**Product**
- An unmanned survey aircraft with two wings in tandem that takes off and lands vertically.

**Who needs it and why**
- Regional survey firms and river and coast authorities map strips tens of kilometres long.
- They start from clearings and gravel banks without a runway, and do their own upkeep with hand tools.

**Flight**
- Take-off mass at most 35 kg. Aim for 20 kg empty, with batteries.
- At least 5 h at 27 m/s with full payload; 35 m/s in transit.
- Cruising height up to 4,000 m above sea level.
- 3 minutes of hovering in all per flight.

**Payload**
- Anything from 0 to 6 kg, in a box 160 mm long, 120 wide and 150 high.
- Its lens looks straight down and needs a clear opening of 70 mm.
- It draws 20 W at 12 V.

**Strength**
- Limit load 3.8 g in flight.
- Survives a drop of 0.15 m at full mass.

**Handling**
- Span at most 4.4 m.
- Packs into a van: no piece over 2.4 × 0.8 × 0.9 m.
- Wings go on and come off without tools, with all their connections.
- Turning blades stay at least 100 mm above level ground.
- One control on the outside stops every propeller.

**Environment**
- Stored and flown between −10 and +40 °C, in sun, dust and damp grass.

**Volume**
- 40 aircraft a year.

## Design

## What the flight asks for

At 35 kg the aircraft weighs 343 N. I assume a lift-to-drag ratio of 9, as legs and stopped rotors stay in the wind. Drag is then 38 N. At 27 m/s and 65% propeller efficiency, cruise takes 38 × 27 / 0.65 = 1.6 kW.

Hover on four 762 mm rotors takes about 115 A at 44.4 V, or 5.1 kW, for minutes only. The two jobs differ threefold in power and a hundredfold in time.

| Choice | Option | Result |
|---|---|---|
| Energy | Batteries only | 1.6 kW × 5 h / 0.85 = 9.4 kWh, some 47 kg at 0.2 kWh/kg: impossible |
| | Engine for hover too | Needs shafts and gears out to four rotors |
| | **Petrol pusher, electric lift** | 4.8 kg of fuel and 2.6 kg of lift packs |
| Rotor carriers | Booms from wing to wing | Stiff, but they tie front and rear panels together when the wings come off |
| | **Short pods on each wing** | Each panel slides off alone; the wing must resist twist |
| Skins | Hand-laid laminate | Lighter, but 480 large skins a year by hand |
| | **Formed ASA on foam or frames** | Repeatable from one tool per shape; heavier |

## Placing wings, rotors and load

The front wing spans 2,950 mm and sits low; the rear spans 3,920 and sits 159 mm higher, out of the front wing's wake. Chords taper from 285 to 146 mm.

The rotors stand 815 mm ahead of and behind the middle, 655 out. The pusher's tip passes some 45 mm outside the rear rotors' discs. It is 610 mm across on an axis 420 above the ground, which leaves 115 mm.

The tank lies on the balance point, 60 mm ahead of the middle, so burning fuel does not shift the balance. Payload sits 290 mm ahead of that point. One kilogram less is made up by 290 / 785 = 0.37 kg in the nose, four steel plates of 95 g.

## Wings that slide off and still resist twist

Each panel slides onto a 27.9 mm carbon joiner, and a 13.9 mm pin fixes its angle. Plugs mate as it goes home. Their sockets float in rubber rings, so the tubes take the load. A sprung pin rises into a groove and is pulled by hand.

At 3.8 g the rear root sees 183 × 0.41 + 130 × 1.24 = 236 N m. The joiner's section modulus is 758 mm³, which gives 312 MPa.

A rear motor hangs 201 mm behind the nearer spar. An aluminium beam, through which both spars pass, carries it. The rear main spars and all sockets have half their plies at ±45°, for stiffness in twist.

The 0.75 mm skins need backing, so a foam lattice supports them every 35 mm, and more closely where the upper skin is loaded most. At 4,000 m, trapped air would press outward with 40 kPa, so grooves link the lattice's windows. A free ASA skin 1.6 m long changes by almost 8 mm over 50 K. The spars are therefore bonded at root rib and pod beam only, and slide in the foam.

## Landing on three feet

The front legs are one 6 mm spring of 7075. With 400 N on a foot, 270 mm outside the bolts, the 52 mm wide crown bears 400 × 270 / 312 = 346 MPa. It yields near 5.5 g. A rigid tail foot would pass the shock into the fin, so a bought oleo strut with 62 mm of stroke stands there.

## Drives

| Axis | Needed | Available |
|---|---|---|
| Lift rotor | 92 N and 3.2 N m in hover, at the front | 206 N; 4 N m rated, 8.5 peak |
| Pusher | 1.6 kW | 4.5 kW, 5.5 N m |
| Elevator | 750 Pa × 0.048 m² × 0.047 m × 0.25 = 0.4 N m at 35 m/s | 2 N m rated, 3 peak |
| Aileron, rudder | less | the same servo |

The lift motors drive directly on two 12 × 24 × 6 bearings. Diagonal rotors turn alike, so torque can steer the aircraft in hover. The engine stands on rubber, but each bolt passes right through the firewall with a large washer on either side of it. A failed rubber cannot release it.

## Pieces and how they are made

| Family | Material | Process | What that asks |
|---|---|---|---|
| Hull shells, hatches, wing skins | ASA | Formed in hollow tools, routed | Draft at seams, trimmed edges |
| Wing cores | Rigid foam | Routed | Split on the spars' plane, rounded corners |
| Frames, decks, trays, ribs | Plywood | Laser | Flat shapes; tabs and slots locate most of them |
| Fairings, fins, pods, tips, control surfaces, brackets | PA12 | Nylon powder printing | Ways out for powder |
| Pod beams | 7075 | Milled, tapped | A flat profile, 10 mm thick |
| Motor plates, legs | 7075 | Laser; legs bent | Constant thickness |
| Spar bushes, latch studs | 7075 | Turned | Round |
| Spars, joiners, sleeves | Carbon tube | Bought, cut | Stock diameters; joiners and pins ground to slide |

Forty sets a year repay forming tools but not injection moulds for the many small sculpted parts. Motors, controllers, propellers, engine, tank, servos, batteries and avionics are bought.

## Hull, leads and fuel

Shells, screwed hatches and bonded decks make a closed tube, with frames at most 245 mm apart. The payload bay is 242 mm long.

Two 22.2 V, 9 Ah packs, linked in series by a contactor and a 350 A fuse, feed a power board. A pair of 8 AWG leads runs from there to each pod. The engine's alternator and a small pack supply the avionics.

The tank's bay is sealed, painted and drained, and holds every joint of the fuel line but the carburettor's. One stop button has separate poles for the lift contactor and for ignition with fuel valve, so an engine fault cannot stop the rotors.

## Assembly and service

1. The front skeleton is slotted together and bonded into the right shell. The tail frames follow, then the left shell closes the hull.
2. Each wing panel is built in its lower skin's forming tool, which serves as the jig.
3. Engine, mounts and throttle servo go onto the firewall at the bench; four screws then hold it to the hull.
4. The nose comes off on four screws, and the lift packs slide out forward.

## Check against the brief

- **Take-off mass 35 kg:** just reached, on an estimated empty mass, with 6 kg of payload and 6.4 L, or 4 kg and the full 8 L; the finished aircraft must be weighed to set its fuel. Both in full would make 36.2 kg.
- **Empty mass 20 kg:** missed; about 24 kg. Formed ASA and plywood are the price of avoiding lay-up. At least 36.2 − 35 = 1.2 kg must go, so that full payload flies with a full tank; which skins to lay up for it has to be worked out, and costs handwork. Would the buyer accept the remaining 23 kg or so?
- **5 h at 27 m/s:** missed by 0.3 kg of fuel, with no reserve. At full mass it needs 1.6 × 0.6 × 5 = 4.8 kg of fuel, against about 4.7 kg on board; the alternator's load, some 90 W at the shaft, costs 0.09 × 0.6 × 5 = 0.3 kg more, and the falling weight saves only about 0.1 kg, as at a steady 27 m/s it eases just the fifth of the drag that lift causes. The mass saved above makes room for 5.9 kg; 5 h is then to be tested.
- **35 m/s:** to be tested. Flutter is estimated at 52 m/s and needs a ground vibration test; the control surfaces have no balance weights, so their own flutter speed must be worked out before flight, and weights added if it is too low.
- **4,000 m:** skins vented; engine power to be tested.
- **3 min of hover:** to be tested; 80% of 9 Ah at 115 A gives 3.8 min, but cold packs and thin air take some of it.
- **Payload 0 to 6 kg:** to be tested. An empty bay needs 28 trim plates, 2.7 kg, and the balance point lies only about 18 mm ahead of the neutral point.
- **Box, view, supply:** met; 242 mm of length, about 150 mm between the leads and some 300 mm of height, a 78 mm window, 24 W.
- **3.8 g:** to be proved by a static test.
- **0.15 m drop:** sized for 0.2 m; to be tested.
- **Span:** met, 3.92 m.
- **Van:** met. With the 0.88 m joiners drawn out, the hull is 2.09 × 0.68 × 0.78 m, or 0.83 m high on the longer legs asked for below, and a rear panel 1.81 m long.
- **Wings without tools:** met; one hand-pulled pin frees each panel, and its power and signal plugs part with it.
- **Upkeep with hand tools:** met for packs, servos, lift motors and engine, which hex keys and small spanners undo.
- **Blade clearance:** met standing, 115 mm; missed in a hard landing, where the tail strut's last 34 mm of stroke, at a lean of 27°, take 30 mm and leave the pusher about 85 mm. It turns 180 mm behind the tail foot, so touching down 5° nose-up takes another 180 × sin 5° = 16 mm. Longer legs and a longer tail strut must lift the aircraft by 50 mm, which leaves 119 mm; the stress in both is then to be worked out again.
- **One stop control:** met; the button in the right flank cuts the lift supply, ignition and fuel.
- **−10 to +40 °C:** spars are free to slide; to be tested.
- **Sun, dust, damp grass:** not shown. ASA and white paint suit the sun, and the hull drains, but most of the plywood is bare and the carburettor has no air filter. Varnish and a filter must be added, then tried in the field.
- **40 a year:** the processes suit it.

One more weakness remains: with four rotors on one supply, losing a rotor or that supply in hover loses the aircraft. As 35 kg could fall on someone, the autopilot must arm by radio only and keep each hover, and each change between rotors and wings, over cleared ground, sized for height, speed and wind.

To the buyer: the model that follows doesn't yet have the lighter skins, the longer legs and strut, the varnish and air filter, or the limits on hovering. Legs, strut, varnish, filter and hover limits hold up its release. The lighter skins must come before anyone plans on 5 h.

design.py (build123d, millimetres) builds the pieces and their assembly, and ends with product, the parts list, where each made piece names the folder of its shop programs. Its other words: bodies: what moves as one, the first standing still; joins: how the copies of a body hold; joints: a tree, each at 0 in the pose drawn; holds_by: the pair that keeps a setting, or hand, or load; stops: copies that meet at the end of a range; loops: pins that close a linkage; cables: drawn only; order: each copy with the way it comes from, and how far; show: about six seconds of the product at work; in_place: wound, tied or threaded where it sits; yearly: how many are made in a year; spec: the ratings, loads, sizes and flows of such a product; turn: leaves its place by turning; drives: what moves each axis; tools: tool points with their payload; balances: it walks, flies, swims or balances. Part 1 of 5:

FILE: design.py
"""Tandem-wing VTOL survey aircraft of 35 kg: four electric lift rotors and a petrol pusher. X points forward, Y to the left."""

import math
from functools import cache
from itertools import accumulate
from typing import NamedTuple

from build123d import *


LEFT, RIGHT = 1, -1
SIDES = (LEFT, RIGHT)
UPPER, LOWER = 1, -1
GLUE, BUTT = 0.08, 0.09  # bond line; how far a formed skin's trimmed edge stands back from its seam
FLANGE_BOND = 0.2  # under the middle of a flat flange on a curved skin
PRINT_WALL, SWEEP_WALL = 1, 3

# Shells, screwed hatches and the bonded decks make a closed tube, with a frame every 245 at most; it buckles at three times the rotors' greatest bending or twist
# The shells' seam is taped inside with glass
HULL = (  # x, top, chine height, half width, bottom, belly half width, lean above the chine
    (-970, 497, 448, 70, 308, 60, 8),
    (-900, 499, 448, 75, 301, 66, 8),
    (-750, 504, 448, 87, 288, 75, 10),
    (-600, 514, 450, 105, 274, 88, 14),
    (-400, 535, 454, 135, 256, 106, 16),
    (-200, 561, 446, 146, 238, 126, 14),
    (0, 583, 438, 151, 220, 143, 11),
    (200, 594, 432, 150, 213, 145, 9),
    (400, 578, 426, 142, 222, 137, 9),
    (600, 532, 412, 124, 249, 117, 8),
    (750, 475, 396, 98, 283, 91, 5),
    (850, 425, 379, 67, 312, 62, 3),
    (920, 381, 363, 35, 337, 32, 2),
)
NOSE = (  # the same columns, on to the tip
    (875, 410, 373, 56, 321, 52, 3),
    (897, 395, 367, 44, 330, 41, 2),
    (914, 380, 362, 28, 339, 26, 1),
    (923, 369, 359, 15, 347, 14, 0),
    (926, 364, 358, 7, 352, 7, 0),
)
HULL_WALL = 1.2
HULL_STEP = 35
CROWN_FULLNESS, BELLY_FULLNESS = 2.3, 3.6
SEAM_DRAFT = 0.04  # a faint ridge along the seam lets each shell leave its mould
NOSE_X, TAIL_X = 790, -900  # the nose comes off for the batteries and the trim weights
NOSE_WALL, NOSE_GAP, NOSE_SPIGOT, NOSE_SCREW_Z = 1.5, 0.3, 16, (301, 444)
RING_X, RING_T, RING_W = 776, 2.5, 10
TRIM_X, TRIM_Z, TRIM_WALL = 852, 364, 3  # the wall in the nose that carries the trim weights
TRIM_SIZE, TRIM_R, TRIM_T, TRIM_STUDS, TRIM_STUD_L = (110, 80), 30, 1.5, 60, 58
INSERT_HOLES, INSERT_L = {4: 5.6, 5: 6.4, 6: 8}, 8  # catalogue heat-set inserts
PITOT_D, PITOT_Z = 4, 358  # the airspeed tube ends flush in the nose's tip
PITOT_MOUNT_D, PITOT_MOUNT_L, PITOT_CONE, PITOT_COLLAR_D, PITOT_NOSE_D = 9, 16, 3, 11, 7
PITOT_ROOT, PITOT_TIP = NOSE[-1][0] - 30, NOSE[-1][0] + PITOT_CONE
HOSE_Z, HOSE_HOLE_Z = 411, 513  # where the airspeed hose passes the trim wall and the battery frame
STATIC_PORT, OUTLET_PORT = (470, 490, 4), (-123, 245, 6)  # x, z, diameter; one in each shell
PORT_L, PORT_FLANGE_D = 9, 12
BELLY_DRAINS, BELLY_DRAIN_D, LIMBER_D = (40, 200), 4, 10  # the hull drains through the belly hatch, by a notch in the foot of each aft frame
FILLER_X, FILLER_D, FILLER_ROOM = 4, 8, 4
WELL_AT, WELL_SIZE, WELL_DEPTH, WELL_WALL = (-385, 340), (88, 48), 10, 2  # the switches' recess in the right flank
STOP_D, TOGGLE_D, SWITCH_PITCH = 16, 12, 40
LENS_X, WINDOW_D, PANE_D, PANE_T, PANE_Z = 350, 78, 88, 2, 225  # the payload looks down through the belly hatch


class Hatch(NamedTuple):
    face: int
    seam: float  # height of the plane that parts it from the shells
    rim: tuple  # x0, x1, z0, z1 of the rim under the seam
    screw_z: float
    screws: tuple  # x of each station: one screw at either end, pairs between
    bond: float  # under the nut plates along its sides


TOP_HATCH = Hatch(UPPER, 527, (-480, 670, 520, 537), 532, (-400, -295, -165, -30, 110, 230, 370, 480, 597), FLANGE_BOND)
BELLY_HATCH = Hatch(LOWER, 231, (-215, 494, 226, 237), 228.3, (-92, 0, 95, 190, 290, 390, 464), GLUE)
HATCHES = (TOP_HATCH, BELLY_HATCH)  # each beds on a bead of silicone that stays on its rim
HATCH_GAP, BLUNT = 0.2, 0.5  # a slanted edge is trimmed back to this thickness
HATCH_HOLE, RIM_WALL = 4.2, 1.5
RIM_INSIDE = HULL_WALL + GLUE + RIM_WALL
NUT_PLATE, NUT_PLATE_H, SEAL_T = (16, 8), 4.5, 2.4

# Plywood skeleton
PLY, FRAME_T, FIREWALL_T = 3, 4, 6
FRAME_RING, ENGINE_RING, FIREWALL_PLAY = 18, 16, 0.4
ENGINE_FRAME_X = TAIL_X + FIREWALL_T
FIREWALL_SCREWS = [(side * y, z) for y, z in ((58, 468), (32, 316)) for side in SIDES]  # y, z
TEE_NUT_D = 5.5
NOSE_FRAME_X, BATTERY_FRAME_X, WING_FRAME_X, TAIL_FRAME_X = 668, 500, -512, -676  # these carry the wings
MID_FRAME_X, DECK_FRAME_X, TANK_FRAME_X, AVIONICS_FRAME_X, LIGHT_RING = 255, 60, -135, -330, 16  # the lighter ones between
TAB_W, TAB_Y, TAB_PLAY = 20, 30, 0.4
TANK_TAB_Y, AVIONICS_TAB_Y, SHELF_TAB_Y, ENGINE_TAB_Y = 100, 60, 16, 14
BATTERY_TRAY_Z, PAYLOAD_TRAY_Z, DECK_Z, TAIL_TRAY_Z, PACK_SHELF_Z, RECEIVER_SHELF_Z = 338, 256, 418, 396, 406, 508
FRONT_CHEEK_Y, FRONT_CHEEK_Z = 62, (283, BATTERY_TRAY_Z)
REAR_CHEEK_Y, REAR_CHEEK_Z = 45, (428, 488)
THROTTLE_WEB_Z = (336, 385)
DECK_RAIL_H, DECK_BEAM_H, UPRIGHT_W = 16, 24, 24
PAYLOAD_RAIL_Y, PAYLOAD_RAIL_H = 48, 20
STRAP_W, STRAP_T = 20, 1.5
UNDER_RIM = (BELLY_HATCH.rim[3] + 1, TOP_HATCH.rim[2] - 1)
FUEL_PORT, SENSOR_PORT, ALTERNATOR_PORT, SPARK_PORT = (-26, 358), (-17, 474), (17, 474), (46, 428)  # y, z in the firewall
SMALL_PORTS, SPARK_PORTS = (FUEL_PORT, SENSOR_PORT, ALTERNATOR_PORT), [(side * SPARK_PORT[0], SPARK_PORT[1]) for side in SIDES]
GROMMET_D, SPARK_GROMMET_D = 12, 24  # the larger holes pass the spark plugs' caps

# Wings. Each is drawn in its own frame: origin on the trailing edge, x along the chord
FOIL_THICKNESS, FOIL_CAMBER, CAMBER_AT = 0.15, 0.02, 0.4
EDGE = 0.6  # half thickness of a trailing edge
SKIN, NOSE_BEAD = 0.75, 3  # root rib and spigots leave room for the bead of glue inside the leading edge
ROOT_Y, ROOT_CHORD, TIP_CHORD = 250, 285, 146
MAIN_X, AFT_X, SPAR_Z = 165, 95, 3.5  # carbon spar tubes
MAIN_D, SOCKET_D, AFT_D, SPAR_WALL = 25, 30, 16, 1
CROSS_PLIED = ("Spar socket", "Rear main spar")  # stiff in twist, so that the overhung rear pods don't make the wing flutter
JOINER_D, PIN_D, JOINER_WALL, JOINER_PLAY = 27.9, 13.9, 1.45, 0.1  # ground to slide with 0.1 of play
JOINER_END, SOCKET_END, PIN_REACH, LEAD_IN = 440, 490, 100, 0.3
BUSH_D, BUSH_BORE, BUSH_LIP, SLEEVE_LIP = SOCKET_D - 2 * SPAR_WALL - 0.1, 24, 2, 2
# A lattice of rigid foam, split on the spars' plane, backs the skins every 35; so they buckle at 7 MPa, and bear 4.6 at most at 3.8 g
# Round the main spars' ends and inboard of the rear pods the upper skins bear up to 10.5 MPa. There the upper core is solid over the tubes and has a web every 17.5: they buckle at 25
# The tubes are bonded to root rib and pod beam only; they slide in the core, so that the skins can grow and shrink with the weather
CORE_NOSE, CORE_TAIL, CORE_WEB, CORE_RIB, CORE_R = 6, 28, 4, 6, 3
CORE_PITCH, CORE_PLAY, NARROWEST = (MAIN_X - AFT_X) / 2, 0.1, 8
LEAD_NOTCH_H, POWER_NOTCH_W, SIGNAL_NOTCH_W, LEAD_BAY = 8, 20, 12, 32
BREATHER_W, BREATHER_H, BREATHER_AT = 8, 2, 16  # a groove across the lower core, so far outboard of each rib, lets every window breathe as the aircraft climbs
ROOT_RIB_T = 6
# A plywood rib beside the pod beam, and one at the main spar's end, take the tubes' loads into the skins: 365 N at most, 3.5 MPa in a hole
HARD_RIB_X, HARD_RIB_T, HARD_RIB_GAP, HARD_RIB_PLAY, SPAR_END_ROOM = (79, 191), 6, 3, 0.2, 5
SIGNAL_X, LATCH_X, LATCH_Y = 127, 242, 236  # root plug and latch
POWER_PLUG, SIGNAL_PLUG, PLUG_DEPTH = (24, 11), (12, 7), 12
GASKET_W, GASKET_T = 2, 4  # each blind-mating plug floats by 1 in a rubber ring
STUD_D, STUD_L, STUD_GROOVE_D, STUD_GROOVE_W, STUD_SHANK = 10, 24, 6, 4.5, 17
LATCH_PIN_D, LATCH_PLAY = 3, 0.5  # with the panel home the pin stands so far off the flank that holds it, and twice as far off the other
STUD_FLANK = ROOT_Y - LATCH_Y + LATCH_PIN_D / 2 + LATCH_PLAY
STUD_CONE, STUD_THREAD, LATCH_SEAT_Z = (4, 6), 11, -14  # the cone's tip diameter and length; M6 so far along the shank
HINGE_SHARE = 0.22  # of the chord
HINGE_ROD_D, HINGE_BORE, LUG_BORE, ROD_START, FUNNEL, GLUE_HOLE = 2, 2.3, 2.05, 4, 3, 1.5  # the rod is bonded in the surface and turns in the drilled lugs
SHROUD, HINGE_SPAR_AT, SURFACE_GAP = 4.2, 11.5, 1  # skins' edge and hinge spar ahead of the hinge; gap at each end
HINGE_SPAR_T, LUG_W, LUG_CHEEK, SURFACE_WALL = 1, 4, 5.5, 0.8
TIP = (  # y past the panel, leading edge, trailing edge, section height, rise
    (0, TIP_CHORD, 0, TIP_CHORD, 0),
    (20, 142, -2, 143, 0),
    (40, 131, -6, 132, 1),
    (58, 105, -12, 106, 3),
    (72, 62, -19, 68, 5),
    (81, 8, -26, 32, 7),
    (85, -24, -31, 8, 8),
)
TIP_SPIGOT, SPIGOT_TAIL = 10, 22
ROTOR_Y, ROTOR_ANGLE = 655, 67.5


class Wing(NamedTuple):
    name: str
    surface_name: str
    edge_x: float  # trailing edge
    edge_z: float
    incidence: float
    end_y: float  # where the tip cap begins
    surface: tuple  # y0, y1 of the control surface
    ribs: tuple  # inboard faces of the core's plain ribs
    dense: tuple  # y0, y1 of each stretch where the upper core backs its skin closely
    spar_ends: tuple  # main, aft
    main_wall: float  # of the main spar
    servo_y: float
    power_x: float  # the run of the lift motor's leads
    motor_x: float
    motor_z: float  # the motor's mounting face
    fairing: tuple  # y, leading edge, trailing edge, upper and lower section heights
    pod: tuple  # x, half width, top, bottom
    pod_seam: tuple  # x and z of two points of the plane between pod and cover
    notches: tuple  # upper and lower skin: (x0, x1, half width) round the pod beam
    beam: tuple  # x, z of the beam's arm

    @property
    def at(self):
        return Pos(self.edge_x, 0, self.edge_z) * Rot(0, -self.incidence, 0)

    @property
    def way(self):
        """The way that the pods point."""
        return math.copysign(1, self.motor_x)

    def chord(self, y):
        return ROOT_CHORD + (TIP_CHORD - ROOT_CHORD) * (y - ROOT_Y) / (self.end_y - ROOT_Y)

    def point(self, x, y, z=SPAR_Z):
        return (self.at * Pos(x, y, z)).position


FRONT = Wing(
    "front", "elevator", 446, 296, 4, 1390, (320, 1338), (278, 311, 470, 795, 1080, 1230, 1341), ((ROTOR_Y, 940),), (790, 1245), SPAR_WALL, 922, 204, 815, 291,
    fairing=((ROOT_Y, ROOT_CHORD, 0, ROOT_CHORD, ROOT_CHORD), (238, 286, -4, 287, 286), (225, 288, -18, 290, 288), (205, 291, -58, 300, 292), (182, 295, -118, 325, 300),
             (158, 300, -175, 385, 312), (135, 307, -215, 490, 330), (112, 316, -232, 640, 360), (84, 330, -236, 820, 400), (64, 340, -238, 940, 425)),
    pod=((598, 8, 318, 304), (606, 24, 324, 295), (640, 45, 333, 282), (690, 55, 332, 269), (750, 58, 320, 264), (815, 57, 303, 263), (870, 49, 290, 262), (903, 34, 280, 260), (918, 17, 273, 260), (922, 4, 268, 264)),
    pod_seam=((683, 310), (922, 266)),
    notches=(((210, 260, 10),), ((196, 260, 28),)),
    beam=((612, 297), (646, 301), (686, 295), (766, 295), (766, 305), (690, 318), (655, 322), (612, 325)),
)
REAR = Wing(
    "rear", "aileron", -709, 455, 2.5, 1875, (838, 1692), (278, 395, 470, 829, 960, 1105, 1310, 1540, 1695, 1857), ((395, 829), (960, 1310)), (1100, 1710), 1.5, 1214, 65, -815, 457,
    fairing=((ROOT_Y, ROOT_CHORD, 0, ROOT_CHORD, ROOT_CHORD), (210, 288, -1, 288, 288), (175, 293, -9, 298, 293), (150, 300, -22, 315, 300), (127, 309, -44, 345, 312),
             (107, 318, -76, 385, 330), (90, 325, -114, 420, 350), (77, 330, -152, 445, 365), (58, 334, -186, 465, 380), (48, 335, -200, 470, 385)),
    pod=((-1024, 4, 434, 430), (-1020, 13, 438, 428), (-1000, 25, 443, 428), (-950, 41, 452, 428), (-880, 54, 462, 428), (-815, 61, 469, 428), (-750, 63, 478, 429), (-690, 59, 484, 432), (-640, 46, 484, 441),
         (-608, 26, 478, 451), (-598, 8, 470, 458)),
    pod_seam=((-709, 455), (-1024, 432)),
    notches=(((-10, 82, 10), (-10, 30, 28), (-10, 14, 37)), ((-10, 52, 28), (-10, 14, 37))),
    beam=((-614, 452.5), (-640, 454.5), (-686, 461), (-766, 461), (-766, 471), (-690, 477), (-640, 473), (-614, 473)),
)
WINGS = (FRONT, REAR)
PANELS = tuple((wing, side) for wing in WINGS for side in SIDES)
FAIRING_FACE, FAIRING_BOSS, FAIRING_FLANGE, FAIRING_WEBS = 2, (2, 7), (1.4, 5), (35, 143, 226)

# Lift units. Sizes along a pod count from the motor toward the wing
POD_FULLNESS, POD_WELL_D, POD_PORT_D = 2.3, 93, 12
POD_SCREW = (74, 38)  # along, across
BEAM_W, BEAM_MAIN_R, BEAM_AFT_R, BEAM_WINDOW, BEAM_CORNER_R = 10, 15, 10.8, (36, 15), 6
PLATE_T, PLATE_W, PLATE_L = 4, 48, 123
PLATE_SCREWS = (60, 85, 110)
ESC_AT, ESC_SIZE, ESC_SCREWS = 100, (30, 66, 16), (38, 36)  # the controller lies across the pod, which leaves the phase leads room for a plug and two bends
PHASE_PLUG, PHASE_PLUG_Z, PHASE_PITCH = (36, 11), -9.5, 12
MOTOR_D, MOTOR_H, MOTOR_PCD, MOTOR_BOSS = 88.5, 46.4, 40, 9  # motor face: four M4 on a 40 circle
MOTOR_BEARING, MOTOR_BEARINGS_Z = (12, 24, 6), (-10, -36)
PILOT_D = 10
CLAMP_D, CLAMP_T = 34, 2


class Propeller(NamedTuple):
    hub_d: float
    hub_h: float
    pcd: float
    bolt: float
    blade: tuple  # radius, chord, pitch angle, height of the leading edge, section height


ROTOR = Propeller(40, 11, 22, 3, ((13, 20, 6, -4.5, 40), (40, 29, 17, -2.5, 40), (80, 48, 21, -1, 42), (140, 70, 18, 0, 46), (200, 71, 14, 2, 44), (250, 57, 11, 6, 34), (300, 41, 9, 8, 25), (360, 27, 7, 9, 16), (381, 17, 7, 9, 11)))
PUSHER = Propeller(46, 22, 29, 5, ((19, 24, 25, -6, 75), (50, 31, 36, -2, 62), (90, 35, 32, -1, 48), (150, 34, 21, -3, 38), (230, 28, 14, -6, 29), (290, 22, 11, -8, 21), (305, 17, 10, -9, 16)))

# Servos: standard 40 x 20 case, lug holes on 48 x 10
SERVO_CASE, SERVO_SHAFT_AT, SERVO_LUGS, SERVO_LUG_Z, SERVO_HOLES = (40, 20, 38), 10, 54, (-10.5, -8), (48, 10)
SPLINE_D = 6
ARM_L, ARM_Z, BALL_D, BALL_W = 22, (2, 5.5), 6, 7
BALL_Z = ARM_Z[1] + BALL_W / 2
SERVO_X, SERVO_Z, HORN_X = 127, -0.5, 44
HORN_T, HORN_RIB_HOLE = ARM_Z[1] - ARM_Z[0], 8
SERVO_MID_X = SERVO_X + SERVO_SHAFT_AT
COVER_SIZE, COVER_T, COVER_Y, COVER_SCREWS, ARM_SLOT = (62, 54), 1.2, -15, (51, 23), (42, 5.5)
SERVO_FRAME, SERVO_FRAME_Y, SERVO_FRAME_Z, SERVO_ROOF, SERVO_POST = (60, 34), -12.5, (-10.6, 12), 10, (7.3, 8, 19)
ROD_SEAT, LINK_L = 10, 19  # from a ball to the end of its rod, and to the end of its link

# Fins
DORSAL = (  # z, leading edge, trailing edge, section height
    (490, -462, -899, 270), (525, -514, -899, 255), (568, -582, -899, 205), (615, -668, -905, 155), (668, -752, -928, 115), (715, -832, -965, 85), (755, -925, -1008, 52), (776, -1005, -1040, 24), (784, -1050, -1058, 8))
VENTRAL = ((30, -845, -956, 138), (50, -812, -951, 142), (130, -695, -929, 167), (208, -545, -908, 200), (255, -440, -900, 219), (320, -330, -899, 240))
HEEL = ((-838, 36), (-955, 40))  # the ventral fin's lower edge
VENTRAL_WALL, VENTRAL_FLOOR = 1.2, 42
VENTRAL_WEBS = ((-905, -835), (-925, -868), (-835, -660), (-810, -570))  # x of each web at the floor and at the strut's way through the belly
POST_X, POST_D, POST_Z = -765, 10, (386, 625)
RUDDER_X, RUDDER_Z, RUDDER_R = -835, (518, 660), 7.4
STOCK_D, STOCK_Z, STOCK_FLAT = 6, (480, 675), (0.5, 10)  # the flat's depth and length
RUDDER_SERVO_Z, COUPLER_D, SET_SCREW_Z = 473, 11, 12
TAIL_SCREW = (-853, 53)

# It rocks on rubber pads, with no hole in its width. At 3.8 g it bears 345 MPa; it yields at 5.5 g, after a free fall of 0.2 m
GEAR_T, GEAR_R, GEAR_TOP = 6, 36, 240
GEAR_X, GEAR_W, KNEE_Y, CROWN_W = 588, 44, 116, 52
FOOT_X, ANKLE_W, ANKLE_Y, TOE_D, FOOT_Y, FOOT_H = 650, 26, 292, 38, 322, 5
GEAR_BOLTS, EAR_W, EAR_R, BEARER_SEAT, BEARER_TOP = (66, 104), 15, 5, 271, 296
GEAR_PAD, GEAR_WASHER = (5.3, 15, 3), (5.3, 15, 1.2)
GEAR_NUT_ROOF = 2

# Rear foot: a shoe on an oleo strut, in a carbon tube that runs through the ventral fin to the tail frame
# It stands under 133 N with 28 of its 62 mm used, and stops the same fall of 0.2 m, 28 J, with 650 N. Tube, fin and bracket are sized for 730 N, 5.5 g
SKID_X, SKID_SIZE, SKID_BOSS = -890, (44, 16, 5), (14, 6, 15)  # the boss's diameter, and where its socket begins and ends along the strut
STRUT_LEAN, STRUT_D, STRUT_WALL, STRUT_ENDS, STRUT_BELLY = 27, 18, 1.5, (52, 436), 323  # along the strut, from the floor
OLEO_D, OLEO_L, OLEO_COLLAR, OLEO_GLAND, OLEO_TRAVEL = 14.9, 125, 2, 35, (-28, 34)
PISTON_D, PISTON_HEAD = 10, (12.4, 11, 8)  # the head's diameter, its width across the flats that keep the shoe straight, and its length
BRACKET_WALL, BRACKET_FOOT, BRACKET_HEAD = 1.5, (70, 56), (40, 32)

# Engine. Its face takes four M5 on 66 x 76; its hub has a 10 pilot and four M5 on a 29 circle
ENGINE_Z, ENGINE_BOLTS = 420, (66, 76)
# Each bolt runs through a steel sleeve and a rubber on either side of the firewall, so the engine stays on if the rubber fails
# A pair gives 62 N/mm: 6 % of shear at full torque, and the engine rocks at 3200 rpm, between idle and cruise
MOUNT_D, MOUNT_H, MOUNT_HOLE, MOUNT_SNUB = 22, 8, 14, 2
MOUNT_SLEEVE, MOUNT_WASHER = (5.2, 8, 2 * MOUNT_H + FIREWALL_T), (5.3, MOUNT_D, 1.5)
STANDOFF_FLATS, STANDOFF_BORE, STANDOFF_L, ENGINE_LUG = 14, 5.3, 14.5, 6
ENGINE_X = TAIL_X - MOUNT_H - MOUNT_WASHER[2] - STANDOFF_L
WEDGE_WASHER, TERMINAL_WASHER = (5.4, 9, 1.8), (6.5, 10.8, 1.8)
CYLINDER_X, CYLINDER_STAGGER, HEAD_Y, HUB_X = -43, 5, 112, -124
EXHAUST_Y, EXHAUST_Z, SILENCER_H, SILENCER_BOLTS = 68, -34, 42, 36
THROTTLE_Y, THROTTLE_Z, THROTTLE_SERVO_X = 19, -62, -852
THROTTLE_WEB_Y = THROTTLE_Y + SERVO_LUG_Z[0] - PLY
ALTERNATOR_D, ALTERNATOR_L = 56, 20  # on the crank's tail, between the standoffs
PLUG_REACH = 9  # spark plug thread M10 x 1
SPINNER_SEAT, SPINNER_WEB, SPINNER_WALL, SPINNER_STEP, BLADE_SLOT, HUB_PILOT = 88, 5, 1.5, 3, 44, 30
SPINNER_D, SPINNER_L, BACKPLATE_T, PUSHER_WASHER_T = 114, 117, 2, 3

# Equipment
# With 6 kg of payload and four trim weights in the nose it balances at x = 60, on the tank and 18 ahead of its neutral point; four more make up for each kilogram less
TANK_X, TANK_SIZE, TANK_R, TANK_STRAPS = 61.5, (378, 188, 132), 28, (-60, 130)  # 8 L of fuel and 0.5 L of air
TANK_PAD, STRAP_LAP = (50, 100, 6), 120  # a foam chock on either frame; each strap's ends overlap on top of the tank
CAP_X, CAP_D, CAP_H, CAP_PORT, VENT_AT, VENT_H = 191, 44, 22, (25, 11.5), (215, 45), 13  # the valve's seat: from the cap's axis, and over the tank
FUEL_HOLE, VENT_HOLE, DRAIN_HOLE, VALVE_HOLE, DECK_HOLE_D = (OUTLET_PORT[0], -90), (OUTLET_PORT[0], 90), (-127, 0), (195, -102), 6  # in the tank's deck; hoses and lead are sealed in
VALVE_SIZE, VALVE_SPIGOT, FILTER_SIZE, FILTER_AT, CLIP_WALL = (20, 30), (10, 8), (16, 40), (245, -98, 485), 1.5  # the filter lifts out past the tank's corner
FUEL_LANE = (FUEL_PORT[0], 310)  # y, z: the hose runs low through a grommet in each aft frame
# The lift packs lie on the tray and against the guide, where their plugs are. Foam pads hold them there, and give to a pack that is over size or swells
BATTERY_X, BATTERY_SIZE, BATTERY_PLAY, BATTERY_ROOM = 697.5, (185, 72, 54), 0.1, (4, 5)  # room beside and above each pack
BATTERY_Y, BATTERY_END = (BATTERY_SIZE[1] + PLY) / 2 + BATTERY_PLAY, BATTERY_X - BATTERY_SIZE[0] / 2
BATTERY_TOP, BATTERY_WAY = BATTERY_TRAY_Z + PLY, (2 * (BATTERY_SIZE[1] + BATTERY_ROOM[0]) + PLY, PLY + BATTERY_SIZE[2] + BATTERY_ROOM[1])  # the opening for tray and packs
SIDE_PAD, TOP_PAD, END_PAD, PAD_GAP = (50, 26, 10), (32, 84, 15), (40, 120, 10), 7  # the thinner pads are squeezed to the gap
BATTERY_CHEEK_Y, BATTERY_CHEEK_H = BATTERY_Y + BATTERY_SIZE[1] / 2 + PAD_GAP, 34
PACK_STOP_X, PACK_STOP_W, PACK_STOP_SCREW, PACK_STOP_RIB_Z = BATTERY_END + BATTERY_SIZE[0] + PAD_GAP, 130, (54, 403), 350
BATTERY_PLUG, BATTERY_PLUG_Z, BATTERY_PINS, GUIDE_H = (36, 14), 34, 20, 8
PACK_X, PACK_SIZE = 738, (68, 76, 20)
WALL_X, WALL_W, MAIN_LEAD_Y, LINK_LEAD_Y = BATTERY_END - FRAME_T, 104, BATTERY_Y + BATTERY_PINS / 2, BATTERY_Y - BATTERY_PINS / 2
FUSE_SIZE, CONTACTOR_SIZE, TERMINAL_Z, TERMINAL_PITCH, TERMINAL_L, UNIT_SCREWS = (60, 24, 34), (60, 44, 34), 465, 40, 12, 28  # both stand on the plug wall, each with two M6 studs
CABLE_LUG, CABLE_BARREL, BUSBAR_W, BUSBAR_T = (12, 2, 24), (8.5, 13), 16, 2  # a lug's width, thickness and reach; its barrel's diameter and length
SENSOR_X, SENSOR_SIZE, SENSOR_BORE = 583, (14, 28, 50), 12
POWER_BOARD, POWER_BOARD_T, POWER_HOLES, POWER_BOARD_Z, BOARD_CORNER = (102, 118), 2.6, (92, 108), 458, 3
SPACER_H, SPACER_STUD = 6, 10
MAIN_PAD_HOLE, BRANCH_PAD_HOLE = 5.2, 4.4  # for 6 and 8 AWG
POWER_PAD_Y, MAIN_PAD_X, BRANCH_PADS_X = 44, 30, ((12, -2), (-18, -32))  # front and rear branch: plus, minus
VOLTAGE_HEADER = (43, -33)
REGULATOR_X, REGULATOR_BOARD, REGULATOR_T, REGULATOR_HOLES = -207, (134, 108), 1.6, (126, 100)
CELL_PITCH, HEADER_Y = 22, 47
HEADERS = {  # plugs on the regulator board: along its left and right edges, and down its middle
    **{name: ((2 - k) * CELL_PITCH, HEADER_Y) for k, name in enumerate(("payload", "front left", "contactor", "rear left", "autopilot"))},
    **{name: ((2 - k) * CELL_PITCH, -HEADER_Y) for k, name in enumerate(("front right", "rear right", "rudder", "throttle", "ignition"))},
    "charger": (60, 0), "supply": (50, 0), "switch": (38, 0), "valve": (12, 0), "stop": (-10, 0), "lift stop": (0, 13)}
AUTOPILOT_X, AUTOPILOT_SIZE, DAMPER_H = -301, (44, 76, 22), 6
RADIO_AT, CHARGER_AT, GNSS_D, IGNITION_X, PAYLOAD_SOCKET = (-222, -77), (-272, 90), 50, -716, (70, 270)
IGNITION_SIZE, AIRSPEED_SIZE, RADIO_SIZE, CHARGER_SIZE = (60, 44, 22), (14, 26, 20), (60, 36, 16), (60, 40, 18)
GNSS_X, AIRSPEED_Z = AVIONICS_FRAME_X - GNSS_D / 2 - 3, 499
DECK_TOP = DECK_Z + PLY
REGULATOR_Z, TANK_Z = DECK_TOP + SPACER_H, DECK_TOP + STRAP_T

# The loom's lanes
LOOM_Z, AUTOPILOT_PLUG_Z = REGULATOR_Z + 25, DECK_TOP + DAMPER_H + 5
LANE_Y, LANE_Z, LANE_PITCH, POWER_LANE_Z, REAR_LANE_Z = 116, 390, 6, 364, 428  # under the decks, along each wall

TUBES = {  # diameter, wall and length of what is sawn from metal stock
    "Pitot tube": (PITOT_D, 1, PITOT_TIP - PITOT_ROOT),
    "Rudder stock": (STOCK_D, 0, STOCK_Z[1] - STOCK_Z[0]),
}
SLEEVE_END = ROOT_Y - SLEEVE_LIP - JOINER_PLAY / 2
CARBON = {  # the same, of stock carbon tubes and rods, which come cut and chamfered
    "Fin post": (POST_D, SPAR_WALL, POST_Z[1] - POST_Z[0]),
    "Strut tube": (STRUT_D, STRUT_WALL, STRUT_ENDS[1] - STRUT_ENDS[0]),
    "Main sleeve": (SOCKET_D, SPAR_WALL, 2 * SLEEVE_END),
    "Aft sleeve": (AFT_D, SPAR_WALL, 2 * SLEEVE_END),
    "Joiner": (JOINER_D, JOINER_WALL, 2 * (JOINER_END - JOINER_PLAY)),
    "Spar socket": (SOCKET_D, SPAR_WALL, SOCKET_END - ROOT_Y),
    "Incidence pin": (PIN_D, JOINER_WALL, 2 * PIN_REACH),
    **{f"{wing.name.capitalize()} main spar": (MAIN_D, wing.main_wall, wing.spar_ends[0] - JOINER_END - BUSH_LIP) for wing in WINGS},
    **{f"{wing.name.capitalize()} aft spar": (AFT_D, SPAR_WALL, wing.spar_ends[1] - ROOT_Y) for wing in WINGS},
    **{f"{wing.surface_name.capitalize()} hinge rod": (HINGE_ROD_D, 0, wing.surface[1] - wing.surface[0] - ROD_START) for wing in WINGS},
}
CARBON_DENSITY = 1.55

ABOVE = (Align.CENTER, Align.CENTER, Align.MIN)
BELOW = (Align.CENTER, Align.CENTER, Align.MAX)


# Curves and sections

def through(rows, knots, s):
    """The row at s, on smooth curves that pass through the rows at the knots and never overshoot them."""
    k = max(0, min(len(rows) - 2, sum(knot <= s for knot in knots) - 1))
    step = knots[k + 1] - knots[k]
    t = (s - knots[k]) / step

    def slope(i, column):
        rates = [(rows[j + 1][column] - rows[j][column]) / (knots[j + 1] - knots[j]) for j in (max(i - 1, 0), min(i, len(rows) - 2))]
        return 2 * rates[0] * rates[1] / sum(rates) if rates[0] * rates[1] > 0 else 0

    return [(1 + 2 * t) * (1 - t) ** 2 * a + t * t * (3 - 2 * t) * b + step * t * (1 - t) * ((1 - t) * slope(k, i) - t * slope(k + 1, i)) for i, (a, b) in enumerate(zip(rows[k], rows[k + 1]))]


def row_at(rows, place):
    return through(rows, [row[0] for row in rows], place)


def even(rows, count):
    """So many rows at even steps, since a loft through uneven sections bulges."""
    knots = [0, *accumulate(math.hypot(b[0] - a[0], max(abs(v - u) for u, v in zip(a[1:3], b[1:3]))) for a, b in zip(rows, rows[1:]))]
    return [through(rows, knots, knots[-1] * k / (count - 1)) for k in range(count)]


def traced(point, spans):
    """A spline along point(0) to point(1)."""
    ways = [(point(t + 1e-4) - point(t)) * (1e4 / spans) for t in (0, 1 - 1e-4)]
    return Edge.make_spline([point(k / spans) for k in range(spans + 1)], ways, parameters=list(range(spans + 1)), scale=False)


def closed(*edges):
    """The face inside edges that follow one another, with straight lines across their gaps."""
    outline = []
    for edge, following in zip(edges, (*edges[1:], edges[0])):
        outline.append(edge)
        if (edge @ 1 - following @ 0).length > 1e-5:
            outline.append(Edge.make_line(edge @ 1, following @ 0))
    return Face(Wire(outline))


def oval(t, fullness):
    """Across and up on a quarter of a unit superellipse."""
    c, s = abs(math.cos(t * math.pi / 2)), abs(math.sin(t * math.pi / 2))
    reach = (c**fullness + s**fullness) ** (-1 / fullness)
    return reach * c, reach * s


def hull_row(x, inset=0, rows=HULL):
    row, ahead = row_at(rows, x), row_at(rows, x + 1)
    inward = [inset * math.hypot(1, b - a) for a, b in zip(row, ahead)]
    return [x, row[1] - inward[1], row[2], row[3] - inward[3], row[4] + inward[4], row[5] - inward[3], row[6]]


def hull_point(row, face, t, side=LEFT):
    """A point of a hull section, from the chine (0) to the seam (1)."""
    x, top, chine, half, bottom, belly, lean = row
    end, width, fullness = (top, half - lean, CROWN_FULLNESS) if face == UPPER else (bottom, belly, BELLY_FULLNESS)
    across, up = oval(t, fullness)
    return Vector(x, side * (half + (width - half) * up) * across, chine + (end - chine) * up * (1 - SEAM_DRAFT * across))


def hull_edges(row, side):
    """One side of a hull section, from the bottom to the top on the left and back on the right."""
    return [traced(lambda t: hull_point(row, -side, 1 - t, side), 10), traced(lambda t: hull_point(row, side, t, side), 10)]


def hull_section(row):
    return closed(*hull_edges(row, LEFT), *hull_edges(row, RIGHT))


def hull_stations():
    return range(HULL[0][0], HULL[-1][0] + 1, HULL_STEP)


@cache
def hull(inset=0):
    with BuildPart() as body:
        loft([hull_section(hull_row(x, inset)) for x in hull_stations()])
    return body.part


def hull_seat(x, face, t=1, side=LEFT):
    """A plane that lies on the hull, with z pointing out of it."""
    point = hull_point(hull_row(x), face, t, side)
    along = hull_point(hull_row(x + 1), face, t, side) - point
    across = Vector(0, 1, 0) if t == 1 else hull_point(hull_row(x), face, t + 0.001, side) - point
    normal = along.cross(across).normalized()
    return Plane(point, along, normal if normal.Z * face > 0 else -normal)


def flank_seat(x, z, side):
    """The same at a height."""
    row = hull_row(x)
    face, low, high = UPPER if z > row[2] else LOWER, 0, 1
    while high - low > 1e-7:
        middle = (low + high) / 2
        low, high = (middle, high) if face * (z - hull_point(row, face, middle).Z) > 0 else (low, middle)
    return hull_seat(x, face, low, side)


def sunk(seat, inset):
    """The seat, moved along its axis to a surface inside the hull's."""
    hits = hull(inset).find_intersection_points(Axis(seat.origin, seat.z_dir))
    return Plane(min((point for point, _ in hits), key=lambda point: (point - seat.origin).length), seat.x_dir, seat.z_dir)


def foil_z(s, face, camber=FOIL_CAMBER):
    """Height of a NACA four-digit section of unit chord, at s from its nose."""
    thick = 5 * FOIL_THICKNESS * (0.2969 * math.sqrt(s) - 0.126 * s - 0.3516 * s**2 + 0.2843 * s**3 - 0.1036 * s**4)
    return camber * (1 - ((s - CAMBER_AT) / (CAMBER_AT if s < CAMBER_AT else 1 - CAMBER_AT)) ** 2) + face * thick


def foil_curve(nose, tail, height, face, inset=0, land=0.15, camber=FOIL_CAMBER):
    """One face of a section as a function from nose (0) to tail (1). Moved inward, it ends at land from the chord."""
    def outside(t):
        s = 1 - math.cos(t * math.pi / 2)
        return Vector(nose + (tail - nose) * s, height * foil_z(s, face, camber) + face * EDGE * s)

    def point(t):
        way = (outside(t + 1e-5) - outside(t)).normalized() if t else Vector(0, face)
        return outside(t) + Vector(-way.Y, way.X) * (face * inset)

    end, beyond = (0.5, 1) if face * point(1).Y < land else (1, 1)
    while beyond - end > 1e-9:
        middle = (end + beyond) / 2
        end, beyond = (middle, beyond) if face * point(middle).Y > land else (end, middle)
    return lambda t: point(t * end)


def foil(place, nose, tail, up, down, inset=0, camber=FOIL_CAMBER):
    """A whole section; place gives the point in space for each point along and across the chord."""
    upper, lower = (foil_curve(nose, tail, height, face, inset, camber=camber) for height, face in ((up, UPPER), (down, LOWER)))
    return closed(traced(lambda t: place(upper(1 - t)), 14), traced(lambda t: place(lower(t)), 14))


def span_place(y, rise=0):
    return lambda p: Vector(p.X, y, p.Y + rise)


def wing_section(wing, y, inset=0, at=None):
    chord = wing.chord(y)
    return foil(span_place(y if at is None else at), chord, 0, chord, chord, inset)


def wing_z(wing, x, y, face):
    chord = wing.chord(y)
    return chord * foil_z(1 - x / chord, face) + face * EDGE * (1 - x / chord)


def hinge_point(wing, y):
    x = HINGE_SHARE * wing.chord(y)
    return Vector(x, y, (wing_z(wing, x, y, UPPER) + wing_z(wing, x, y, LOWER)) / 2)


def hinge_plane(wing, y, side=LEFT):
    """On the hinge line, with x forward and z outboard along the line."""
    a, b = (Vector(p.X, side * p.Y, p.Z) for p in (hinge_point(wing, y), hinge_point(wing, y + 1)))
    return Plane(a, (b - a).cross(Vector(0, 0, side)), b - a)


def lug_places(wing):
    y0, y1 = wing.surface
    return [y0 + 25 + (y1 - y0 - 50) * k / 3 for k in range(4)]


def across(y):
    """A sketch plane at y, with x and z as its axes; it extrudes toward -y."""
    return Plane.XZ.offset(-y)


def block(x0, x1, y0, y1, z0, z1):
    return Solid.make_box(x1 - x0, y1 - y0, z1 - z0, Plane((x0, y0, z0)))


def grid(size):
    return [(a * size[0] / 2, b * size[1] / 2) for a in (1, -1) for b in (1, -1)]


def circle(pcd):
    return grid((pcd * math.sqrt(0.5),) * 2)


def inside_corners(face):
    """The corners of a flat face that it fills by more than half a turn."""
    def filled(corner):
        return sum(face.is_inside(Vector(corner) + Vector(0.3, 0).rotate(Axis.Z, angle)) for angle in range(1, 360, 4))

    return [corner for corner in face.vertices() if filled(corner) > 46]


def handed(left, side):
    """The left piece itself, or the same mirrored for the right."""
    if side == LEFT:
        return left
    with BuildPart() as right:
        mirror(left, about=Plane.XZ)
    return right.part


# Fuselage shells

def shell_ports():
    """Centre and diameter of each hole through a shell's side."""
    return [(wing.point(x, 0), d) for wing in WINGS for x, d in ((MAIN_X, SOCKET_D + 1), (AFT_X, AFT_D + 1), (wing.power_x, 22), (SIGNAL_X, 10))]


@cache
def tail_screw_seat(side):
    x, y = TAIL_SCREW
    t = min((k / 200 for k in range(200)), key=lambda t: abs(hull_point(hull_row(x), UPPER, t).Y - y))
    return hull_seat(x, UPPER, t, side)


def port_seat(port, side):
    return flank_seat(*port[:2], side)


def on_strut(along):
    """A plane across the rear foot's strut, with z pointing up it."""
    up = Vector(0, 0, 1).rotate(Axis.Y, STRUT_LEAN)
    return Plane(Vector(SKID_X, 0, 0) + up * along, Vector(0, 1, 0).cross(up), up)


def shell_holes():
    """Seat and diameter of each hole drilled in the left shell: fin post, strut, rudder coupler, gear bolts, the rudder bridge's screw, static port and outlet."""
    def upright(x, y, face):
        row = hull_row(x)
        t = min((k / 200 for k in range(201)), key=lambda t: abs(hull_point(row, face, t).Y - y))
        return Plane((x, y, hull_point(row, face, t).Z), z_dir=(0, 0, face))

    return [(upright(POST_X, 0, UPPER), POST_D + 1), (on_strut(STRUT_BELLY).reverse(), STRUT_D + 1), (upright(RUDDER_X, 0, UPPER), COUPLER_D + 2),
            *[(upright(GEAR_X + x, y, LOWER), 6) for x, y in grid(GEAR_BOLTS) if y > 0], (tail_screw_seat(LEFT), 4),
            *[(port_seat(port, LEFT), port[2] + 0.1) for port in (STATIC_PORT, OUTLET_PORT)]]


@cache
def left_shell():
    with BuildPart() as shell:
        for inset, mode in ((0, Mode.ADD), (HULL_WALL, Mode.SUBTRACT)):
            loft([closed(*hull_edges(hull_row(x, inset), LEFT)) for x in hull_stations()], mode=mode)
        add(block(TAIL_X, NOSE_X - BUTT, BUTT, 200, BELLY_HATCH.seam, TOP_HATCH.seam), mode=Mode.INTERSECT)
        with BuildSketch(across(200)):
            for centre, d in shell_ports():
                with Locations((centre.X, centre.Z)):
                    Circle(d / 2)
        extrude(amount=200, mode=Mode.SUBTRACT)
        add([Solid.make_cylinder(d / 2, 18, seat.offset(-9)) for seat, d in shell_holes()], mode=Mode.SUBTRACT)
    return shell.part


def well_outline(grow=0):
    """The switches' recess, on the aircraft's middle plane."""
    with BuildSketch(Plane.XZ) as outline:
        with Locations(WELL_AT):
            SlotOverall(*[size + 2 * grow for size in WELL_SIZE])
    return outline.sketch


def make_shell(side):
    if side == LEFT:
        return left_shell()
    half, opening = handed(left_shell(), side), well_outline()
    with BuildPart() as shell:
        add(half)
        extrude(opening, 200, dir=(0, side, 0), mode=Mode.SUBTRACT)
    return shell.part


def well_floor():
    return flank_seat(*WELL_AT, RIGHT).offset(-WELL_DEPTH)


def make_switch_well():
    """Bonded inside the right shell by its flange; the stop button and the master switch stand in it, with room for a finger all round"""
    floor, (opening, wall, brim) = well_floor(), (well_outline(grow) for grow in (0, PRINT_WALL + 0.2, 8))
    with BuildPart() as flange:
        extrude(brim, 200, dir=(0, RIGHT, 0))
        add(hull(RIM_INSIDE), mode=Mode.SUBTRACT)
    with BuildPart() as recess:
        extrude(opening, 200, dir=(0, RIGHT, 0))
        split(bisect_by=floor)
    with BuildPart() as well:
        extrude(wall, 200, dir=(0, RIGHT, 0))
        split(bisect_by=floor.offset(-WELL_WALL))
        add(flange.part)
        add(hull(HULL_WALL + GLUE), mode=Mode.INTERSECT)
        add(recess.part, mode=Mode.SUBTRACT)
        for way, d in ((1, STOP_D), (-1, TOGGLE_D)):
            with Locations(switch_at(way)):
                Hole(d / 2 + 0.15, 5)
    return well.part


def switch_at(way):
    """On the well's floor: the stop button ahead (1), the master switch behind (-1)."""
    return well_floor().location * Pos(way * SWITCH_PITCH / 2, 1.5)


def hatch_holes(hatch):
    first, *pairs, last = hatch.screws
    return [hull_seat(first, hatch.face), *[flank_seat(x, hatch.screw_z, side) for x in pairs for side in SIDES], hull_seat(last, hatch.face)]


def nut_plate_seats(hatch):
    first, *pairs, last = hatch_holes(hatch)
    return [sunk(first, RIM_INSIDE + FLANGE_BOND), *[sunk(seat, RIM_INSIDE + hatch.bond) for seat in pairs], sunk(last, RIM_INSIDE + FLANGE_BOND)]


def hatch_drains(hatch):
    return [hull_seat(x, LOWER) for x in BELLY_DRAINS if hatch.face == LOWER]


def hatch_port(hatch):
    """Seat and diameter of the opening for the tank's filler, or for the payload's view."""
    if hatch.face == UPPER:
        return Plane((FILLER_X, 0, hull_row(FILLER_X)[1])), FILLER_D
    return Plane((LENS_X, 0, hull_row(LENS_X)[4]), z_dir=(0, 0, -1)), WINDOW_D


@cache
def waterline(inset, z):
    """The hull's outline at that height."""
    return section(hull(inset), Plane.XY.offset(z), mode=Mode.PRIVATE).face()


def hatch_outline(hatch):
    return waterline(BLUNT, hatch.seam + hatch.face * HATCH_GAP)


def rim_outlines(hatch):
    """A rim's outside, and its opening."""
    wide, narrow = hatch.rim[2:][::hatch.face]
    return waterline(HULL_WALL + GLUE + BLUNT, wide), waterline(RIM_INSIDE - 2 * BLUNT, narrow)


def make_hatch(hatch):
    outline, (port, port_d) = hatch_outline(hatch), hatch_port(hatch)
    with BuildPart() as lid:
        add(hull())
        extrude(outline, 100, dir=(0, 0, hatch.face), mode=Mode.INTERSECT)
        add(hull(HULL_WALL), mode=Mode.SUBTRACT)
        add([Solid.make_cylinder(HATCH_HOLE / 2, 10, seat.offset(-5)) for seat in hatch_holes(hatch)], mode=Mode.SUBTRACT)
        add(Solid.make_cylinder(port_d / 2, 20, port.offset(-10)), mode=Mode.SUBTRACT)
        for seat in hatch_drains(hatch):
            add(Solid.make_cylinder(BELLY_DRAIN_D / 2, 10, seat.offset(-5)), mode=Mode.SUBTRACT)
    return lid.part


def make_hatch_rim(hatch):
    """A joggle strip inside the seam: it ties the shells together and seats the hatch."""
    (x0, x1, z0, z1), (outside, opening) = hatch.rim, rim_outlines(hatch)
    with BuildPart() as rim:
        add(hull(HULL_WALL + GLUE))
        add(block(x0, x1, -200, 200, z0, z1), mode=Mode.INTERSECT)
        add(hull(RIM_INSIDE), mode=Mode.SUBTRACT)
        extrude(outside, 30, both=True, mode=Mode.INTERSECT)
        extrude(opening, 30, both=True, mode=Mode.SUBTRACT)
        add([Solid.make_cylinder(HATCH_HOLE / 2, 10, seat.offset(-7)) for seat in hatch_holes(hatch)], mode=Mode.SUBTRACT)
    return rim.part


def make_window_bezel():
    """Bonded inside the belly hatch; the pane lies level on its ledge in a bed of silicone"""
    with BuildPart() as bezel:
        with BuildSketch(Plane((LENS_X, 0, PANE_Z + PANE_T))):
            Circle(PANE_D / 2 + 2.5)
            Circle(WINDOW_D / 2, mode=Mode.SUBTRACT)
        extrude(amount=-15)
        with Locations((LENS_X, 0, PANE_Z)):
            Cylinder(PANE_D / 2 + 1, PANE_T, align=ABOVE, mode=Mode.SUBTRACT)
        add(hull(HULL_WALL + 2 * GLUE), mode=Mode.INTERSECT)
    return bezel.part


def nose_seats():
    return [flank_seat(NOSE_X + NOSE_SPIGOT / 2, z, side) for z in NOSE_SCREW_Z for side in SIDES]


def nose_loft(x0, x1, inset):
    """The hull between two stations."""
    with BuildPart() as body:
        loft([hull_section(hull_row(x0 + (x1 - x0) * k / 4, inset)) for k in range(5)])
    return body.part


def make_nose_ring():
    """Ties the shells' ends, guides the lift packs, and seats the nose cone on its taper"""
    end, seat = NOSE_X + NOSE_SPIGOT, NOSE_WALL + GLUE
    band, spigot, room = nose_loft(RING_X, NOSE_X, HULL_WALL + GLUE), nose_loft(NOSE_X - 1, end, seat), nose_loft(RING_X + RING_T, end + 1, seat + NOSE_WALL)
    windows = [frame_window(RING_X, *heights, RING_W) for heights in ((0, BATTERY_TRAY_Z - RING_W), (PACK_SHELF_Z, 600))]
    with BuildPart() as bosses:
        with Locations(*nose_seats()):
            Cylinder(5.5, INSERT_L + 3, align=BELOW)
    with BuildPart() as ring:
        add([band, spigot])
        add(room - bosses.part, mode=Mode.SUBTRACT)
        with BuildSketch(Plane.YZ.offset(RING_X)):
            add(windows)
        extrude(amount=RING_T, mode=Mode.SUBTRACT)
        for x, length, width in ((RING_X, RING_T + 1, BATTERY_WAY[0]), (NOSE_X + 2, NOSE_SPIGOT, 200)):
            with Locations((x, 0, BATTERY_TRAY_Z)):
                Box(length, width, BATTERY_WAY[1], align=(Align.MIN, Align.CENTER, Align.MIN), mode=Mode.SUBTRACT)
        with Locations(*nose_seats()):
            Hole(INSERT_HOLES[4] / 2, INSERT_L + 4)
    return ring.part

def trim_studs():
    """On the trim wall, with z pointing aft."""
    return [facing((TRIM_X, side * TRIM_STUDS / 2, TRIM_Z), (-1, 0, 0), (0, 1, 0)) for side in SIDES]


def pack_stop_seats():
    """On the two posts in the nose, with z pointing aft."""
    return [facing((PACK_STOP_X + FRAME_T, side * PACK_STOP_SCREW[0], PACK_STOP_SCREW[1]), (-1, 0, 0), (0, 1, 0)) for side in SIDES]


def make_nose_cone():
    """Two ribs and two posts carry the lift packs' stop, and a wall the trim weights"""
    rows = (*[tuple(hull_row(x)) for x in (NOSE_X + NOSE_GAP, 820, 850)], *NOSE)
    stop = PACK_STOP_X + FRAME_T
    mouth = nose_loft(NOSE_X - 1, TRIM_X, NOSE_WALL)
    with BuildPart() as room:
        add(mouth)
        loft([hull_section(hull_row(x, NOSE_WALL, rows)) for x in range(TRIM_X + TRIM_WALL, 912, 7)], ruled=True)
        with Locations(*trim_studs()):
            Cylinder(6.5, INSERT_L + 3, align=BELOW, mode=Mode.SUBTRACT)
        for start, wide in ((stop, 14), (NOSE_X + NOSE_SPIGOT + 1, 60)):
            with Locations(*[(start, side * (TRIM_SIZE[0] / 2 + 2 + wide / 2), PACK_STOP_RIB_Z) for side in SIDES]):
                Box(TRIM_X - start, wide, 2, align=(Align.MIN, Align.CENTER, Align.CENTER), mode=Mode.SUBTRACT)
        with Locations(*pack_stop_seats()):
            Cylinder(5.5, TRIM_X - stop, align=BELOW, mode=Mode.SUBTRACT)
    with BuildPart() as cone:
        loft([hull_section(row) for row in even(rows, 18)])
        add(room.part, mode=Mode.SUBTRACT)
        with Locations(*trim_studs()):
            Hole(INSERT_HOLES[5] / 2, INSERT_L + 4)
        with Locations(*pack_stop_seats()):
            Hole(INSERT_HOLES[4] / 2, INSERT_L + 2)
        with Locations(*[facing((TRIM_X, 0, z), (-1, 0, 0)) for z in (TRIM_Z, HOSE_Z)]):
            Hole(4, TRIM_WALL + 1)
        with Locations(*nose_seats()):
            Cylinder(2.15, 6, mode=Mode.SUBTRACT)
        with Locations(Plane.YZ.offset(NOSE[-1][0]) * Pos(0, PITOT_Z)):
            Hole(PITOT_MOUNT_D / 2 + 0.05, 30)
    return cone.part


def make_pack_stop():
    """Keeps the lift packs on their plugs, and the trim studs off the packs. Its screws stand above them"""
    y, z = PACK_STOP_SCREW
    with BuildPart() as stop:
        with BuildSketch(Plane.YZ):
            with Locations((0, BATTERY_TOP + BATTERY_SIZE[2] / 2)):
                RectangleRounded(PACK_STOP_W, BATTERY_SIZE[2], 8)
            with Locations((0, z)), GridLocations(2 * y, 0, 2, 1):
                Circle(7)
                Rectangle(14, 20, align=(Align.CENTER, Align.MAX))
                Circle(2.25, mode=Mode.SUBTRACT)
        extrude(amount=FRAME_T)
    return stop.part


def make_trim_weight():
    """One of a set; the studs take 28"""
    with BuildPart() as weight:
        with BuildSketch():
            RectangleRounded(*TRIM_SIZE, TRIM_R)
            with GridLocations(TRIM_STUDS, 0, 2, 1):
                Circle(2.75, mode=Mode.SUBTRACT)
        extrude(amount=TRIM_T)
    return weight.part


def make_pitot_mount():
    with BuildPart() as mount:
        with BuildSketch(Plane.XZ):
            bore, r = PITOT_D / 2 + 0.05, PITOT_MOUNT_D / 2
            Polygon((bore, -PITOT_MOUNT_L), (r - 0.5, -PITOT_MOUNT_L), (r, 0.5 - PITOT_MOUNT_L), (r, 0), (PITOT_COLLAR_D / 2, 0), (PITOT_COLLAR_D / 2, 1), (PITOT_NOSE_D / 2, PITOT_CONE), (bore, PITOT_CONE), align=None)
        revolve(axis=Axis.Z)
    return mount.part


def make_tube(d, wall, length):
    """Stock tube along z; rod if it has no wall."""
    with BuildPart() as tube:
        with BuildSketch():
            Circle(d / 2)
            if wall:
                Circle(d / 2 - wall, mode=Mode.SUBTRACT)
        extrude(amount=length)
    return tube.part


def make_carbon_tube(d, wall, length):
    plain = make_tube(d, wall, length)
    with BuildPart() as tube:
        add(plain)
        chamfer(tube.edges().filter_by(GeomType.CIRCLE), LEAD_IN)
    return tube.part


# Skeleton

def frame_outline(x, thick, inset):
    """What lies inside the hull on both faces of a frame, drawn flat: y across, z up."""
    a, b = hull_row(x, inset), hull_row(x + thick, inset)
    row = [0, min(a[1], b[1]), (a[2] + b[2]) / 2, min(a[3], b[3]), max(a[4], b[4]), min(a[5], b[5]), (a[6] + b[6]) / 2]
    return Plane.YZ.to_local_coords(hull_section(row))


def frame_window(x, z0, z1, ring=FRAME_RING):
    with BuildSketch() as window:
        add(frame_outline(x, FRAME_T, ring))
        with Locations((0, (z0 + z1) / 2)):
            Rectangle(400, z1 - z0, mode=Mode.INTERSECT)
    return window.sketch


def tray_slots(z, y=TAB_Y):
    return [(side * y, z + (PLY + TAB_PLAY) / 2, TAB_W + TAB_PLAY, PLY + TAB_PLAY) for side in SIDES]


def cheek_slots(y, heights):
    return [(side * (y + PLY / 2), sum(heights) / 2, PLY + TAB_PLAY, TAB_W + TAB_PLAY) for side in SIDES]


def make_frame(x, windows, slots, holes=(), heights=(0, 800), thick=FRAME_T, layers=1, gap=GLUE, sealed=False, uprights=()):
    """A sealed frame reaches on through the top hatch's rim. Uprights (y, z0, z1) stand in the windows."""
    cut_outs = [frame_window(x, *window) for window in windows]
    with BuildPart() as frame:
        with BuildSketch(Plane.YZ):
            add(frame_outline(x, thick, HULL_WALL + gap))
            with Locations((0, sum(heights) / 2)):
                Rectangle(400, heights[1] - heights[0], mode=Mode.INTERSECT)
            if sealed:
                add(crown(x, RIM_INSIDE + GLUE, heights[1] - 1))
            for window in cut_outs:
                add(window, mode=Mode.SUBTRACT)
            for y, z0, z1 in uprights:
                with Locations((y, (z0 + z1) / 2)):
                    RectangleRounded(UPRIGHT_W, z1 - z0, 5)
            for y, z, wide, high, *corner in slots:
                with Locations((y, z)):
                    if corner:
                        RectangleRounded(wide, high, *corner, mode=Mode.SUBTRACT)
                    else:
                        Rectangle(wide, high, mode=Mode.SUBTRACT)
            for y, z, d in holes:
                with Locations((y, z)):
                    Circle(d / 2, mode=Mode.SUBTRACT)
        extrude(amount=thick / layers)
    return frame.part


def make_aft_frame(x, windows, slots, holes=(), uprights=(), **more):
    """Its foot has a limber notch, and a lug for the fuel hose's grommet."""
    (y, z), keel = FUEL_LANE, hull_row(x)[4]
    return make_frame(x, windows, slots, [*holes, (y, z, GROMMET_D), (0, keel + HULL_WALL, LIMBER_D)], uprights=[*uprights, (y, keel + 10, z + UPRIGHT_W / 2)], **more)


def crown(x, inset, z):
    """A light frame's outline above that height."""
    return frame_outline(x, PLY, inset).split(Plane.XZ.offset(-z), Keep.BOTTOM)


def make_frame_seal(x):
    """Foam tape on a sealed frame's crown, which the top hatch squeezes by a third."""
    with BuildPart() as seal:
        with BuildSketch(Plane.YZ):
            add(crown(x, RIM_INSIDE + GLUE - SEAL_T, TOP_HATCH.rim[3] + 0.5))
            add(frame_outline(x, PLY, RIM_INSIDE + GLUE), mode=Mode.SUBTRACT)
        extrude(amount=PLY)
    return seal.part


def make_nose_frame():
    way = (0, BATTERY_TRAY_Z + BATTERY_WAY[1] / 2, *BATTERY_WAY)
    slots = [way, *cheek_slots(FRONT_CHEEK_Y, FRONT_CHEEK_Z), *tray_slots(PACK_SHELF_Z)]
    return make_frame(NOSE_FRAME_X, [(PACK_SHELF_Z + 10, 600, LIGHT_RING)], slots, [(y, 305, 44) for y in (-28, 28)])


def make_battery_frame():
    """The power board stands on its front face."""
    low, high = (POWER_BOARD_Z + way * POWER_HOLES[0] / 2 for way in (-1, 1))
    slots = cheek_slots(FRONT_CHEEK_Y, FRONT_CHEEK_Z) + tray_slots(PAYLOAD_TRAY_Z) + tray_slots(BATTERY_TRAY_Z)
    holes = [*[(y, 298, 46) for y in (-28, 28)], *[(y, POWER_BOARD_Z + z, 3.4) for z, y in grid(POWER_HOLES)], (0, HOSE_HOLE_Z, 5)]
    return make_frame(BATTERY_FRAME_X, [(BATTERY_TRAY_Z + 10, low - 7), (low + 7, high - 7)], slots, holes, (0, UNDER_RIM[1]))


def make_mid_frame():
    """Above the deck it is the tank bay's front wall."""
    slots = [*tray_slots(PAYLOAD_TRAY_Z), *tray_slots(DECK_Z, TANK_TAB_Y), (*PAYLOAD_SOCKET, *[size + 0.1 for size in SIGNAL_PLUG], 2)]
    return make_frame(MID_FRAME_X, [(PAYLOAD_SOCKET[1] + 9, DECK_Z - 10, LIGHT_RING)], slots, heights=UNDER_RIM, thick=PLY, sealed=True)


def make_deck_frame():
    """An arch under the tank's middle."""
    return make_frame(DECK_FRAME_X, [(0, DECK_Z - DECK_BEAM_H, LIGHT_RING)], [], heights=(UNDER_RIM[0] + 20, DECK_Z), thick=PLY)


def make_tank_frame():
    """Above the deck it is the tank bay's aft wall."""
    slots = tray_slots(DECK_Z, TANK_TAB_Y) + tray_slots(DECK_Z, AVIONICS_TAB_Y)
    return make_frame(TANK_FRAME_X, [(0, DECK_Z - 10, LIGHT_RING)], slots, heights=UNDER_RIM, thick=PLY, sealed=True)


def make_avionics_frame():
    windows = [(0, DECK_Z - 6, LIGHT_RING), (DECK_TOP + 6, RECEIVER_SHELF_Z - 6, LIGHT_RING)]
    return make_aft_frame(AVIONICS_FRAME_X, windows, tray_slots(DECK_Z, AVIONICS_TAB_Y) + tray_slots(RECEIVER_SHELF_Z, SHELF_TAB_Y), heights=(0, UNDER_RIM[1]), thick=PLY)


def make_wing_frame():
    return make_aft_frame(WING_FRAME_X, [(0, REAR_CHEEK_Z[0] + 10)], cheek_slots(REAR_CHEEK_Y, REAR_CHEEK_Z), [(0, 474, 50)])


def make_tail_frame():
    """The rear foot's strut bears under its cross bar, and an upright leads that load on to the crown."""
    low, high = TAIL_TRAY_Z + 10, REAR_CHEEK_Z[0] + 10
    slots = tray_slots(TAIL_TRAY_Z) + cheek_slots(REAR_CHEEK_Y, REAR_CHEEK_Z)
    return make_aft_frame(TAIL_FRAME_X, [(0, TAIL_TRAY_Z - 8), (low, high)], slots, [(0, 472, 28)], [(0, low - 6, high + 6)])
